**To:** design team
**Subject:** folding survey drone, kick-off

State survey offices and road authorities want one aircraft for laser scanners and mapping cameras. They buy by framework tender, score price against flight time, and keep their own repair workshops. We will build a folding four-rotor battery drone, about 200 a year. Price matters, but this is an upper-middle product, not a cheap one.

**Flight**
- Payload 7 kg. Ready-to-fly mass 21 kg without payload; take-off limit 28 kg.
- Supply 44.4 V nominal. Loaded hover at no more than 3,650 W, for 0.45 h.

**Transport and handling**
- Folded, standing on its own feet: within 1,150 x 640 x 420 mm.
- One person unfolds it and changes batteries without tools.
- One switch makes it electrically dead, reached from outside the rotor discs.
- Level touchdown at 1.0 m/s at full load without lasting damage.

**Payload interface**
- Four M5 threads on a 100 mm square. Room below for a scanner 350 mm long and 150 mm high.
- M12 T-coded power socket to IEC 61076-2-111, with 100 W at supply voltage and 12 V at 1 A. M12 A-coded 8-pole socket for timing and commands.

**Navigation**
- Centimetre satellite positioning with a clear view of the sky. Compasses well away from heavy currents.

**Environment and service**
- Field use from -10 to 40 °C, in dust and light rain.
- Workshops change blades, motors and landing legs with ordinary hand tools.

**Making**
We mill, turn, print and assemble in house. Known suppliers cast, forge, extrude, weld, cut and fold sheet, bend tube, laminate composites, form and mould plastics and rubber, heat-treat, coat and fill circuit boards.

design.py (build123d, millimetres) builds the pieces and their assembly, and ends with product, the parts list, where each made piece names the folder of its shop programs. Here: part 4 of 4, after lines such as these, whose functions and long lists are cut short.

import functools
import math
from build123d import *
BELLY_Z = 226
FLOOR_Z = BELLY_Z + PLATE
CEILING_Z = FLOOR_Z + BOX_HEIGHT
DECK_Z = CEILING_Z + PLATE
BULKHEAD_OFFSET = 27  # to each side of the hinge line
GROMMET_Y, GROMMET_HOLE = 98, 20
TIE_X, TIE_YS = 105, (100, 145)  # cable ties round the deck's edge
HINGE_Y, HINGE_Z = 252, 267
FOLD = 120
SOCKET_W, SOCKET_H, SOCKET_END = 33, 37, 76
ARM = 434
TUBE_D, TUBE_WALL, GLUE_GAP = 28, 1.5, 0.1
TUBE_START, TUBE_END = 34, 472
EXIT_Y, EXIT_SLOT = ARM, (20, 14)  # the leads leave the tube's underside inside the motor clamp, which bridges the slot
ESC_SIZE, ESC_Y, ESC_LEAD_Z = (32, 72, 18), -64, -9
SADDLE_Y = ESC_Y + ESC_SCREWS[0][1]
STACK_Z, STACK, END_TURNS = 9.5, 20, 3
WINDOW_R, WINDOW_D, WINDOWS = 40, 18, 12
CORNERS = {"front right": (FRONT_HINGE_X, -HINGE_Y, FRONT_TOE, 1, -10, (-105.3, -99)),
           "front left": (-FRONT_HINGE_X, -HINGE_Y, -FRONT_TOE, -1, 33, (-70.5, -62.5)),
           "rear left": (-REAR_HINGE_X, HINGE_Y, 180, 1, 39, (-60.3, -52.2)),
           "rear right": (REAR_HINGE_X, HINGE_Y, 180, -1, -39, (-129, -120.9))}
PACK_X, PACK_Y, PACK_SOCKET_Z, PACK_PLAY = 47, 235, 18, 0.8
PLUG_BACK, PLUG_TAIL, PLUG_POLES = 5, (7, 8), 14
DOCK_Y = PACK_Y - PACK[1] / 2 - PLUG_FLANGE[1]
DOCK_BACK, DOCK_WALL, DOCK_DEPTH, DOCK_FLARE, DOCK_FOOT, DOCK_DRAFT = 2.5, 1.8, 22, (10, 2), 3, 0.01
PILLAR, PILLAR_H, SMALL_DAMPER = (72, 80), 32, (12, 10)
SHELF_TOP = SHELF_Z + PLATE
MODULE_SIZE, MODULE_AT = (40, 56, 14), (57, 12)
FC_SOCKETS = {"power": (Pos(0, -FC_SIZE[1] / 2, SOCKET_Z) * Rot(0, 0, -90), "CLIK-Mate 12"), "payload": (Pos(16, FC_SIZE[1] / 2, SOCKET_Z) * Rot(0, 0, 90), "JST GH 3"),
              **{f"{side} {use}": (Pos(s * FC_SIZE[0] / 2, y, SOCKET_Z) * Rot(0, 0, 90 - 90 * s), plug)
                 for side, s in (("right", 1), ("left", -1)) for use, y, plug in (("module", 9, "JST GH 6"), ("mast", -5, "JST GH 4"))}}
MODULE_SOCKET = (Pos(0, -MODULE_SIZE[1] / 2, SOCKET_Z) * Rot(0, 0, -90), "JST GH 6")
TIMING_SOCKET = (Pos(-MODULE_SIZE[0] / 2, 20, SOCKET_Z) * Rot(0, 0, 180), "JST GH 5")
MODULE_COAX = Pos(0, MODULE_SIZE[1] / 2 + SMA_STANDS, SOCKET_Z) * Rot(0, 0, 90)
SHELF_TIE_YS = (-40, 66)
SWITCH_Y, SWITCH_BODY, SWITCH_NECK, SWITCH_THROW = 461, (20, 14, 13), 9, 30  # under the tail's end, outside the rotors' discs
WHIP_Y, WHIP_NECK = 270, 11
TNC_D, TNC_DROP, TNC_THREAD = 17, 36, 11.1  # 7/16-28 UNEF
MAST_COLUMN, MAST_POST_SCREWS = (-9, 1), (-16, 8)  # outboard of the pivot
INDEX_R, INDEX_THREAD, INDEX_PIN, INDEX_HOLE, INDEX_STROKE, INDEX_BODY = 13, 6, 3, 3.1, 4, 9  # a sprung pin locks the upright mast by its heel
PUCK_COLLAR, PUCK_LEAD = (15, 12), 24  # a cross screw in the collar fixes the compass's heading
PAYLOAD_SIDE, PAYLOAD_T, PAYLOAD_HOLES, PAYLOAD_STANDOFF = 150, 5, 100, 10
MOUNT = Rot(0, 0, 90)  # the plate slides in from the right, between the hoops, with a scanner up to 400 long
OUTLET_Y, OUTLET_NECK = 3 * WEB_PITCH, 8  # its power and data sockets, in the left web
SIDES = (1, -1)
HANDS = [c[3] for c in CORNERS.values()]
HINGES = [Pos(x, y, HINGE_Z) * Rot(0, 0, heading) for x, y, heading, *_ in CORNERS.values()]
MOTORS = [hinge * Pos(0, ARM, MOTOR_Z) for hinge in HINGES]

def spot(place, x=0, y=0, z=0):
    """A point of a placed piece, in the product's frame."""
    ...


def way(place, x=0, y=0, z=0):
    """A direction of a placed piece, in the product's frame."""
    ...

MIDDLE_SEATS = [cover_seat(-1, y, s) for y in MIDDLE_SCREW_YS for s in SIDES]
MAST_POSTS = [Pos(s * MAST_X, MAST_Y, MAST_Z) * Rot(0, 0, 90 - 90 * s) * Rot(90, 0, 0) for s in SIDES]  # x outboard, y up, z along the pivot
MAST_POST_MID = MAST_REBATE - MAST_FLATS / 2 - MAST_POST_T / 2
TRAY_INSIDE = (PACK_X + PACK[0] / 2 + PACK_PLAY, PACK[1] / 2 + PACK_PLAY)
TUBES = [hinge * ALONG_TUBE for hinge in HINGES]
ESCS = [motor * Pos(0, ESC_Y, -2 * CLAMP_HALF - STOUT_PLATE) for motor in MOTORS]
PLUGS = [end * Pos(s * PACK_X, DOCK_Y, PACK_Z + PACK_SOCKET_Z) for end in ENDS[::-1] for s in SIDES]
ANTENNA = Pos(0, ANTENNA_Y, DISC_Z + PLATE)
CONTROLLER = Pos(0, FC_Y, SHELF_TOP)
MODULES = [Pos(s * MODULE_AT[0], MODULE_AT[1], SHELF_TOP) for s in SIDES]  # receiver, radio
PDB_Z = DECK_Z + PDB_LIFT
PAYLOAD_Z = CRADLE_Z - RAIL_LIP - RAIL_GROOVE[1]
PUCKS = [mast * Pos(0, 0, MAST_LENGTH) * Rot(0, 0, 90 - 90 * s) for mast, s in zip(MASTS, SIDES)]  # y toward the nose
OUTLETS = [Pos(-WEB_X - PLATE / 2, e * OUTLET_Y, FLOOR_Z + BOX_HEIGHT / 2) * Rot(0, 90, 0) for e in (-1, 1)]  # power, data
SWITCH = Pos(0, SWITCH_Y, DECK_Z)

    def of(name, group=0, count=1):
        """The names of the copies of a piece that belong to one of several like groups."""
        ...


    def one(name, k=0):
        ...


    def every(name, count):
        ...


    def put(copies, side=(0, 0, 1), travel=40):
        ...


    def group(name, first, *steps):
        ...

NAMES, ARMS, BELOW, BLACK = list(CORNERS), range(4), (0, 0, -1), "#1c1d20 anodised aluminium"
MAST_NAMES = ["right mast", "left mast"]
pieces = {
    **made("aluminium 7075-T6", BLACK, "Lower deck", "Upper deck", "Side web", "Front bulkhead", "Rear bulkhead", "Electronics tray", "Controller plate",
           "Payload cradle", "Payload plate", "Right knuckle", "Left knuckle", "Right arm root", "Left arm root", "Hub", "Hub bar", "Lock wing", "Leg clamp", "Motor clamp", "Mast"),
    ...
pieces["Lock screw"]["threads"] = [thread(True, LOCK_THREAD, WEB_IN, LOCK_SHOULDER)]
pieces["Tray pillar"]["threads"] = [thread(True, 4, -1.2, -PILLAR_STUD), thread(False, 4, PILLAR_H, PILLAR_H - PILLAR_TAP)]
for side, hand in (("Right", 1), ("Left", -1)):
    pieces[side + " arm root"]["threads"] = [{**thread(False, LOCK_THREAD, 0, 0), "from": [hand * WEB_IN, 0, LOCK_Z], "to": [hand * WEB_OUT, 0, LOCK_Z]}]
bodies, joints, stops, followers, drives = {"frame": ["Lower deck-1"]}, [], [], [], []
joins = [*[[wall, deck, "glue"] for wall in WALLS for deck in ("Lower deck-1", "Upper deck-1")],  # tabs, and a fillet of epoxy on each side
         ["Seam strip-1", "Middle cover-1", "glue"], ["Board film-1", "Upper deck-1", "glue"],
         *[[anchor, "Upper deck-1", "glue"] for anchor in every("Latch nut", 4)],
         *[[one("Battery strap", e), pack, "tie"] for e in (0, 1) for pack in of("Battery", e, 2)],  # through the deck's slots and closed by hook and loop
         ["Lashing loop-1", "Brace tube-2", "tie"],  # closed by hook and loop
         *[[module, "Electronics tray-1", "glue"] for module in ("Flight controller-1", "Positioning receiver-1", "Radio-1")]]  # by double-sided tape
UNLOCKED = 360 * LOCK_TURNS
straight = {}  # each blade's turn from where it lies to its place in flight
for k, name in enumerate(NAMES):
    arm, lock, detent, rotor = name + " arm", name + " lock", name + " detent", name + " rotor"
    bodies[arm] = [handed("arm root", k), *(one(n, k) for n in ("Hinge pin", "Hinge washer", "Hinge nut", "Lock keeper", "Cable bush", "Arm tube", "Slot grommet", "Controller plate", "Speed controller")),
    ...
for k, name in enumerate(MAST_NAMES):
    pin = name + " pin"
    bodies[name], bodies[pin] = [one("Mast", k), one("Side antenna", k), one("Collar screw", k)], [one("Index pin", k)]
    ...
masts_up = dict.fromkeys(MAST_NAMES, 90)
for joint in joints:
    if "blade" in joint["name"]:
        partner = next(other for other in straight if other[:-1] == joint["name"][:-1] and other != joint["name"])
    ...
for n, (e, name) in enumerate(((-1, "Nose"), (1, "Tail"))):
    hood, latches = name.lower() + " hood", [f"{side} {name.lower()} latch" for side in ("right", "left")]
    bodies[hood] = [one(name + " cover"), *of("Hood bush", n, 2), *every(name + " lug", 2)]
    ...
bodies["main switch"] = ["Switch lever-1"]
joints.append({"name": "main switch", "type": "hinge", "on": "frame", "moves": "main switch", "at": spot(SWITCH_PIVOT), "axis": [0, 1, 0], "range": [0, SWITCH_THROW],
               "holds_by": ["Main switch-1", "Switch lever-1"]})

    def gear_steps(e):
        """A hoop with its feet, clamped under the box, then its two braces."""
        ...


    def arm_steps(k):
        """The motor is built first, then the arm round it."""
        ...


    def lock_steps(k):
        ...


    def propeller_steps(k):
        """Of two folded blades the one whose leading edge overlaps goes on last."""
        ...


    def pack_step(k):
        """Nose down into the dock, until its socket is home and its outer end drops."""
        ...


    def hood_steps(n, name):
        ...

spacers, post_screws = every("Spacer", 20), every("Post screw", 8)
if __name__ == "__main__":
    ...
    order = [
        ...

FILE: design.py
        put("@upper deck", travel=60), put(of("Knuckle screw", 1, 16)), put(of("Belly screw", 1, 4), BELOW), put(every("Tray pillar", 4)), put(every("Battery pad", 4)),
        put("Power board-1"), put(every("Board screw", 4)),
        *[step for k in ARMS for step in arm_steps(k)],
        *[step for k in ARMS for step in lock_steps(k)],
        put("Board lid-1"), put(every("Lid screw", 2)),
        *gear_steps(0), *gear_steps(1), {"put": ["Lashing loop-1"], "in_place": "tied"},
        group("payload mount", "Payload cradle-1", put(["Right rail-1", "Left rail-1"], BELOW), put(every("Rail screw", 6))),
        put("@payload mount", BELOW), put(of("Damper screw", 1, 4), BELOW),
        group("payload plate", "Payload plate-1", put(every("Payload standoff", 4), BELOW)), put("@payload plate", way(MOUNT, y=-1), PAYLOAD_SIDE + 20),
        *[put(screw, way(MOUNT, x=s), 15) for screw, s in zip(every("Thumb screw", 2), SIDES)],
        put(every("Tray damper", 4)),
        {"group": "antenna", "steps": [{"put": ["Antenna base-1", "Antenna dome-1"]}, put("Antenna disc-1", BELOW), put(every("Antenna screw", 4), BELOW), put("Antenna plug-1", BELOW)]},
        group("avionics", "Electronics tray-1", put(["Flight controller-1", "Positioning receiver-1", "Radio-1"]), put(every("Antenna post", 4)),
              put(of("Antenna post screw", 0, 4), BELOW), put("@antenna", travel=60), put(of("Antenna post screw", 1, 4))),
        put("@avionics"), put(every("Tray screw", 4)),
        *[step for k, post in enumerate(MAST_POSTS) for step in (
            put(one("Mast", k), way(post, z=1), 12), put(one("Mast disc spring", k), way(post, z=1), 10), put(one("Mast bolt", k), way(post, z=1), 25),
            put(one("Mast nut", k), way(post, z=-1), 10),
            put(one("Side antenna", k), way(post, x=1), 15), put(one("Collar screw", k), (0, 1, 0), 15))],
        group("middle cover", "Middle cover-1", put("Seam strip-1", BELOW, 90),
              *[put(one(name, k), way(seat, x=out), 15) for k, seat in enumerate(MIDDLE_SEATS) for name, out in (("Side post", -1), ("Cover washer", 1), ("Cover screw", 1))]),
        put("@middle cover", travel=110), put(post_screws[:4], BELOW, 15),
        # The main switch stays off from here on
        *[pack_step(k) for k in range(4)], {"put": every("Battery strap", 2), "in_place": "threaded"},
        *hood_steps(0, "Nose"), *hood_steps(1, "Tail"),
        *[step for k in ARMS for step in propeller_steps(k)],
    ]

    # Supply rails of the power board, and the wiring
    #   VBUS       44.4 V, 85 A in hover, 210 A for seconds: two strings of two packs (harnesses "... plus", "... link", "... minus"), each through a shunt of its own;
    #              either string alone carries the aircraft, and the controller will not arm unless both give current
    #   ARM1 to 4  VBUS behind F8 to F11, 60 A each: 21 A in hover, 55 A at the speed controller's limit (harnesses "... arm")
    #   +5V_A, _B  5 V, 2 A shared, or from either alone: converters U1, U2 behind F1, F2, then F6, F7; flight controller, which feeds receiver, radio and side antennas
    #   VLOAD      VBUS behind F12, 4 A: 130 W for the scanner; payload socket (harness "payload")
    #   +12V_LOAD  12 V, 1.5 A for a camera: converter U3 behind F3, then F4; the same socket
    #   +12V_LAMP  12 V, 0.2 A: U3, then F5; the four lamp boards (harnesses "... arm")
    # Each motor: three phases (harness "... motor") from its speed controller, which has its rail and its PWM line from harness "... arm"
    # Sensors: inertial units inside the flight controller; both strings' currents and the voltage by harness "controller"; main antenna by "antenna"
    #   to the receiver, and on by "right module"; side antennas, with the only compasses, by "... mast"; the whip by "whip" to the radio, and on by "left module"
    # Scanner: time pulse, event mark and position from the receiver, trigger and commands from the controller, by harness "payload data" to the data socket
    # Stop: the main switch under the tail (harness "switch") opens Q1 to Q4 and the precharge's Q5 in the packs' return, and every rail is dead; its contact is open in flight,
    #   so a broken lead cuts nothing. The pilot's kill switch ends the PWM, and the controllers cut their bridges
    def end(copy, by, place, row=(0, 1, 0), **words):
        """A socket or lead-out whose place has x pointing outward."""
        return {"on": copy, "by": by, "at": spot(place), "out": way(place, x=1), "row": way(place, *row), **words}

    def header(ref, **words):
        return {"board": "Power board-1", "ref": f"J{ref}", **words}

    def loom(name, after, first, second, run, wires, **words):
        """Single wires, given as (net, size and colour, amps), from pin to like pin."""
        return {"name": name, "after": after, "ends": {"a": first, "b": second}, "runs": [{"via": ["a", *run, "b"], **words}],
                "wires": [[net, f"a.{n}", f"b.{n}", kind, amps] for n, (net, kind, amps) in enumerate(wires, 1)]}

    def coax(name, after, first, second, run):
        return {"name": name, "after": after, "ends": {"a": first, "b": second}, "runs": [["a", *run, "b"]], "cables": [{"kind": "coax RG316", "d": 2.5, "from": "a", "to": "b"}]}

    def signals(*nets, size="AWG28", amps=0.6):
        colours = iter(["yellow", "green", "white", "blue", "grey", "violet", "orange"])
        return [(net, size + " " + ("red" if net[0] == "+" else "black" if net == "GND" else next(colours)), amps if net[0] == "+" or net == "GND" else 0.01) for net in nets]

    UPWARD, DOWNWARD = Rot(0, -90, 0), Rot(0, 90, 0)
    harnesses = []
    for e, name in enumerate(("front", "rear")):
        (low, high), (low_plug, high_plug), string = PLUGS[2 * e:2 * e + 2], of("Pack plug", e, 2), name.upper()
        cup_end, cup_side = -PLUG_BACK - PLUG_TAIL[1], Pos((PLUG_POLES + PLUG_TAIL[0]) / 2, 0, 0)
        cups = Pos(0, cup_end + PLUG_TAIL[0] / 2, 0)
        harnesses += [
            loom(name + " plus", "Power board-1", header(2 * e + 1), end(high_plug, "solder", high * Pos(-PLUG_POLES / 2, cup_end, 0) * Rot(0, 0, -90)), [68], [("PACK_" + string, "AWG8 silicone red", 43)]),
            loom(name + " link", f"@dock {e + 1}", end(high_plug, "solder", high * cups * cup_side), end(low_plug, "solder", low * cups * Rot(0, 0, 180) * cup_side), [74], [("MID_" + string, "AWG8 silicone blue", 43)]),
            loom(name + " minus", "Power board-1", header(2 * e + 2), end(low_plug, "solder", low * Pos(PLUG_POLES / 2, cup_end, 0) * Rot(0, 0, -90)), [68], [("RETURN", "AWG8 silicone black", 43)])]
    for k, name in enumerate(NAMES):
        s, e = (math.copysign(1, v) for v in CORNERS[name][:2])
        hand = HANDS[k]
        harnesses += [
            {**loom(name + " motor", one("Speed controller", k), end(one("Stator", k), "lead", MOTORS[k] * Rot(0, 0, 90 + 150 * hand) * Pos(WINDOW_R, 0, STACK_Z - END_TURNS) * DOWNWARD, pitch=4.8),
                    end(one("Speed controller", k), "MR60", ESCS[k] * Pos(0, -ESC_SIZE[1] / 2 - 2, ESC_LEAD_Z) * Rot(0, 0, -90), fitted_in_place=True),
                    [101, spot(MOTORS[k], -hand * 22, -55, -17), spot(MOTORS[k], -hand * 24, SADDLE_Y, -19), "tube", 76, spot(MOTORS[k], -hand * 14, -144, -46)], [(phase, "AWG12 silicone black", 29) for phase in "UVW"], cover="braid"),
             "holds": {"tube": {"tie": one("Arm tube", k), "at": spot(TUBES[k], -hand * 19, -4, ARM + SADDLE_Y - 28), "along": way(TUBES[k], z=-1)}}},
            {"name": name + " arm", "after": one("Hinge nut", k),
             "ends": {"power": header(k + 5, mm2=6, fitted_in_place=True), "signal": header(k + 9, fitted_in_place=True),
                      "controller": end(one("Speed controller", k), "lead", ESCS[k] * Pos(0, ESC_SIZE[1] / 2, ESC_LEAD_Z) * Rot(0, 0, 90)),
                      "lamp": {"board": one("Lamp board", k), "ref": "J1"}},
             "holds": {"fork": {"at": (s * 97, e * 62, DECK_Z + 9), "along": (s * 0.4, e, 0)},
                       **{f"tie {n}": {"tie": "Upper deck-1", "at": (s * TIE_X, e * y, DECK_Z + 5.8), "along": (0, e, 0)} for n, y in enumerate(TIE_YS, 1)},
                       "split": {"at": spot(TUBES[k], 0, -2, EXIT_Y - 44), "along": way(TUBES[k], z=1)}},
             "runs": [["power", 39, "fork"], ["signal", 75, (s * 88, e * 26, PDB_Z + 5), "fork"],
                      {"via": ["fork", 41, "tie 1", 46, "tie 2", 530 if e < 0 else 602, (s * 120, e * 215, DECK_Z + 7), spot(HINGES[k], -hand * 28, 16, -2),
                               spot(HINGES[k], -hand * 10, 18, -1), spot(TUBES[k], 0, 0, TUBE_START), spot(TUBES[k], hand * 4, 0, SOCKET_END), "split"], "cover": "braid"},
                      ["split", 95, spot(TUBES[k], 0, TUBE_D / 2, EXIT_Y), "controller"], ["split", 125, spot(TUBES[k], 0, -7, EXIT_Y), "lamp"]],
             "wires": [["GND", "power.1", "controller.1", "AWG10 silicone black", 21], [f"ARM{k + 1}", "power.2", "controller.2", "AWG10 silicone red", 21],
                       [f"PWM{k + 1}", "signal.1", "controller.3", "AWG26 silicone white", 0.01], ["GND", "signal.2", "controller.4", "AWG26 silicone black", 0.01],
                       ["+12V_LAMP", "signal.3", "lamp.1", "AWG26 silicone red", 0.05], ["GND", "signal.4", "lamp.2", "AWG26 silicone black", 0.05]]}]
    for k, (side, s, module) in enumerate(zip(("right", "left"), SIDES, ("Positioning receiver-1", "Radio-1"))):
        harnesses += [
            loom(side + " module", module, end("Flight controller-1", "JST GH 6", CONTROLLER * FC_SOCKETS[side + " module"][0], keyed="wired pin to pin, so either way round is right"),
                 end(module, "JST GH 6", MODULES[k] * MODULE_SOCKET[0], row=(0, -1, 0)),
                 [50], signals("+5V", "TX>RX", "RX>TX", "CTS>RTS", "RTS>CTS", "GND")),
            {"name": side + " mast", "after": one("Side antenna", k),
             "ends": {"antenna": end(one("Side antenna", k), "lead", PUCKS[k] * Pos(0, PUCK_LEAD, 0) * DOWNWARD),
                      "controller": end("Flight controller-1", "JST GH 4", CONTROLLER * FC_SOCKETS[side + " mast"][0])},
             "holds": {"mast": {"tie": one("Mast", k), "at": spot(MAST_POSTS[k], 55, -7), "along": (-s, 0, 0)},
                       "post": {"tie": one("Mast post", k), "at": spot(MAST_POSTS[k], MAST_COLUMN[0] - 2, -50, MAST_POST_MID), "along": (0, 0, -1)},
                       "lip": {"by": "tape", "on": "Battery tray-2", "at": (s * (TRAY_INSIDE[0] + 3), PACK_Y - 30, DECK_Z + 11), "along": (0, -1, 0)},
                       "dock": {"by": "tape", "on": "Pack dock-2", "at": (s * (TRAY_INSIDE[0] + DOCK_WALL + 2), DOCK_Y + DOCK_DEPTH / 2, DECK_Z + 30), "along": (0, -1, 0.3)},
                       **{f"tray {n}": {"tie": "Electronics tray-1", "at": (s * (PILLAR[0] + 7), y, SHELF_TOP + 2), "along": (0, -1, 0)} for n, y in enumerate(SHELF_TIE_YS[::-1], 1)}},
             "runs": [["antenna", 60, "mast", 126, spot(MAST_POSTS[k], 2, -4, 26), "post", 98, "lip", 70, "dock", 79, "tray 1", 107, "tray 2", 60, "controller"]],
             "cables": [{"kind": "4x0.08 screened cable", "d": 3.4, "from": "antenna", "to": "controller",
                         "cores": [[net, str(n), str(n), colour, 0.1] for n, (net, colour) in enumerate((("+5V", "red"), ("CAN_H", "yellow"), ("CAN_L", "green"), ("GND", "black")), 1)]}]}]
    harnesses += [
        loom("controller", "@avionics", header(13, after="Power board-1"), end("Flight controller-1", "CLIK-Mate 12", CONTROLLER * FC_SOCKETS["power"][0]),
             [75], signals("+5V_A", "GND", "+5V_B", "GND", "AMPS_FRONT", "AMPS_REAR", "VOLTS", "GND", "PWM1", "PWM2", "PWM3", "PWM4", size="AWG24", amps=2)),
        # M12 T-coded to IEC 61076-2-111: the supplies on pins 1 and 4, their returns on pins 3 and 2
        {"name": "payload", "after": "Power board-1",
         "ends": {"a": header(14), "b": end("Payload socket-1", "lead", OUTLETS[0] * Pos(0, 0, OUTLET_NECK) * UPWARD, pitch=2.2)},
         "runs": [["a", 130, (-2, -GROMMET_Y, DECK_Z + 2), (-4, -GROMMET_Y - 3, CEILING_Z - 10), "b"]],
         "wires": [["VLOAD", "a.1", "b.1", "AWG20 brown", 3], ["GND", "a.2", "b.3", "AWG20 blue", 3],
                   ["+12V_LOAD", "a.3", "b.4", "AWG20 black", 1.5], ["GND", "a.4", "b.2", "AWG20 white", 1.5]]},
        {"name": "payload data", "after": "@avionics",
         "ends": {"receiver": end("Positioning receiver-1", "JST GH 5", MODULES[0] * TIMING_SOCKET[0]), "controller": end("Flight controller-1", "JST GH 3", CONTROLLER * FC_SOCKETS["payload"][0]),
                  "socket": end("Data socket-1", "lead", OUTLETS[1] * Pos(0, 0, OUTLET_NECK) * UPWARD, pitch=1)},
         "holds": {"loop": {"by": "tape", "on": "Electronics tray-1", "at": (-3, 1, SHELF_TOP + 4.5), "along": (-1, -0.2, 0)},
                   "edge": {"by": "tape", "on": "Electronics tray-1", "at": (-10, PILLAR[1] + 3.5, SHELF_TOP + 4.5), "along": (0, 1, 0)}},
         "runs": [{"via": ["receiver", 54, (17, 16, SHELF_TOP + 6), "loop"], "cover": "conduit 4"}, ["controller", 50, "loop"],
                  {"via": ["loop", 105, (-25, 22, SHELF_TOP + 4), (-17, 50, SHELF_TOP + 4), "edge"], "cover": "conduit 4"},
                  {"via": ["edge", 145, (-4, GROMMET_Y + 3, DECK_Z + 15), (-4, GROMMET_Y + 3, CEILING_Z - 4), "socket"], "cover": "braid"}],
         "wires": [[net, pin, f"socket.{n}", kind, 0.01] for n, (pin, (net, kind, _)) in enumerate(zip(
             [f"receiver.{n}" for n in range(1, 6)] + [f"controller.{n}" for n in range(1, 4)], signals("PPS", "EVENT", "GNSS_TX", "GNSS_RX", "GND", "TRIGGER", "LOAD_TX", "LOAD_RX")), 1)]},
        {**loom("switch", "Power board-1", header(15), end("Main switch-1", "lead", SWITCH * Pos(0, -SWITCH_BODY[1] / 2, SWITCH_BODY[2] / 2) * Rot(0, 0, -90), pitch=2),
                [105, (4, GROMMET_Y - 2, DECK_Z + 3), (4, GROMMET_Y, CEILING_Z - 6), "rib 1", 100, (0, HINGE_Y - BULKHEAD_OFFSET, CEILING_Z - 9),
                 "rib 2", 75, (0, HINGE_Y + BULKHEAD_OFFSET, CEILING_Z - 9), "rib 3", 140, (0, SWITCH_Y - 50, DECK_Z)], [("OFF", "AWG24 white", 0.01), ("RETURN", "AWG24 black", 0.01)], cover="sleeve"),
         "holds": {f"rib {n}": {"tie": "Upper deck-1", "at": (0, y, CEILING_Z - 2.5), "along": (0, 1, 0)} for n, y in enumerate((157, HINGE_Y, 322), 1)}},
        # the antenna's plug is a TNC, the threaded kind of BNC
        coax("antenna", "@antenna", end("Antenna base-1", "BNC", ANTENNA * Pos(0, TNC_D / 2 + 4, 2 - TNC_DROP) * Rot(0, 0, 90), drawn="Antenna plug-1"),
             end("Positioning receiver-1", "SMA", MODULES[0] * MODULE_COAX), [115, (MODULE_AT[0] / 2, 88, SHELF_TOP + 10)]),
        coax("whip", "@avionics", end("Radio-1", "SMA", MODULES[1] * MODULE_COAX), end("Whip antenna-1", "lead", Pos(0, WHIP_Y - 3.2, BELLY_Z + WHIP_NECK - 2) * Rot(0, 0, -90)),
             [295, (-30, 100, SHELF_TOP), (0, GROMMET_Y + 3, DECK_Z + 15), (0, GROMMET_Y + 3, CEILING_Z), (0, GROMMET_Y + 30, FLOOR_Z + 8), (0, HINGE_Y - BULKHEAD_OFFSET, FLOOR_Z + 11)])]
    product = {
        "name": "Folding four-rotor survey drone",
        "yearly": 200,
        "pieces": pieces,
        "bodies": bodies,
        "joins": joins,
        "joints": joints,
        "stops": stops,
        "followers": followers,
        "drives": drives,
        "tools": [{"on": "Payload plate-1", "at": [0, 0, PAYLOAD_Z - PAYLOAD_STANDOFF], "payload_kg": 7}],
        "carries": [{"on": ["Payload plate-1"], "newtons": 70}],
        "balances": True,
        "harnesses": harnesses,
        "order": order,
        "show": [{"move": {name + " pin": INDEX_STROKE for name in MAST_NAMES}, "seconds": 0.2},
                 {"move": {**masts_up, **{name + " lock": UNLOCKED for name in NAMES}}, "seconds": 1},
                 {"move": {**{name + " pin": 0 for name in MAST_NAMES}, **{name + " arm": FOLD for name in NAMES[2:]}}, "seconds": 1.1},
                 {"move": {name + " arm": FOLD for name in NAMES[:2]}, "seconds": 1.1},
                 {"move": {**straight, **{name + " lock": 0 for name in NAMES}}, "seconds": 1.1},
                 {"move": {"main switch": SWITCH_THROW}, "seconds": 0.2},
                 {"light": True, "seconds": 0.4},
                 {"move": {name + " rotor": 1800 for name in NAMES}, "seconds": 2.5, "steady": True}],
        "spec": {"grams": 21000, "volts": 44.4, "watts": 3650, "run_hours": 0.45,
                 "loads": [{"on": one("Motor base", k), "newtons": 140, "way": [0, 0, 1], "at": spot(MOTORS[k])} for k in (0, 3)]},  # a rotor's peak thrust, rounded up
    }
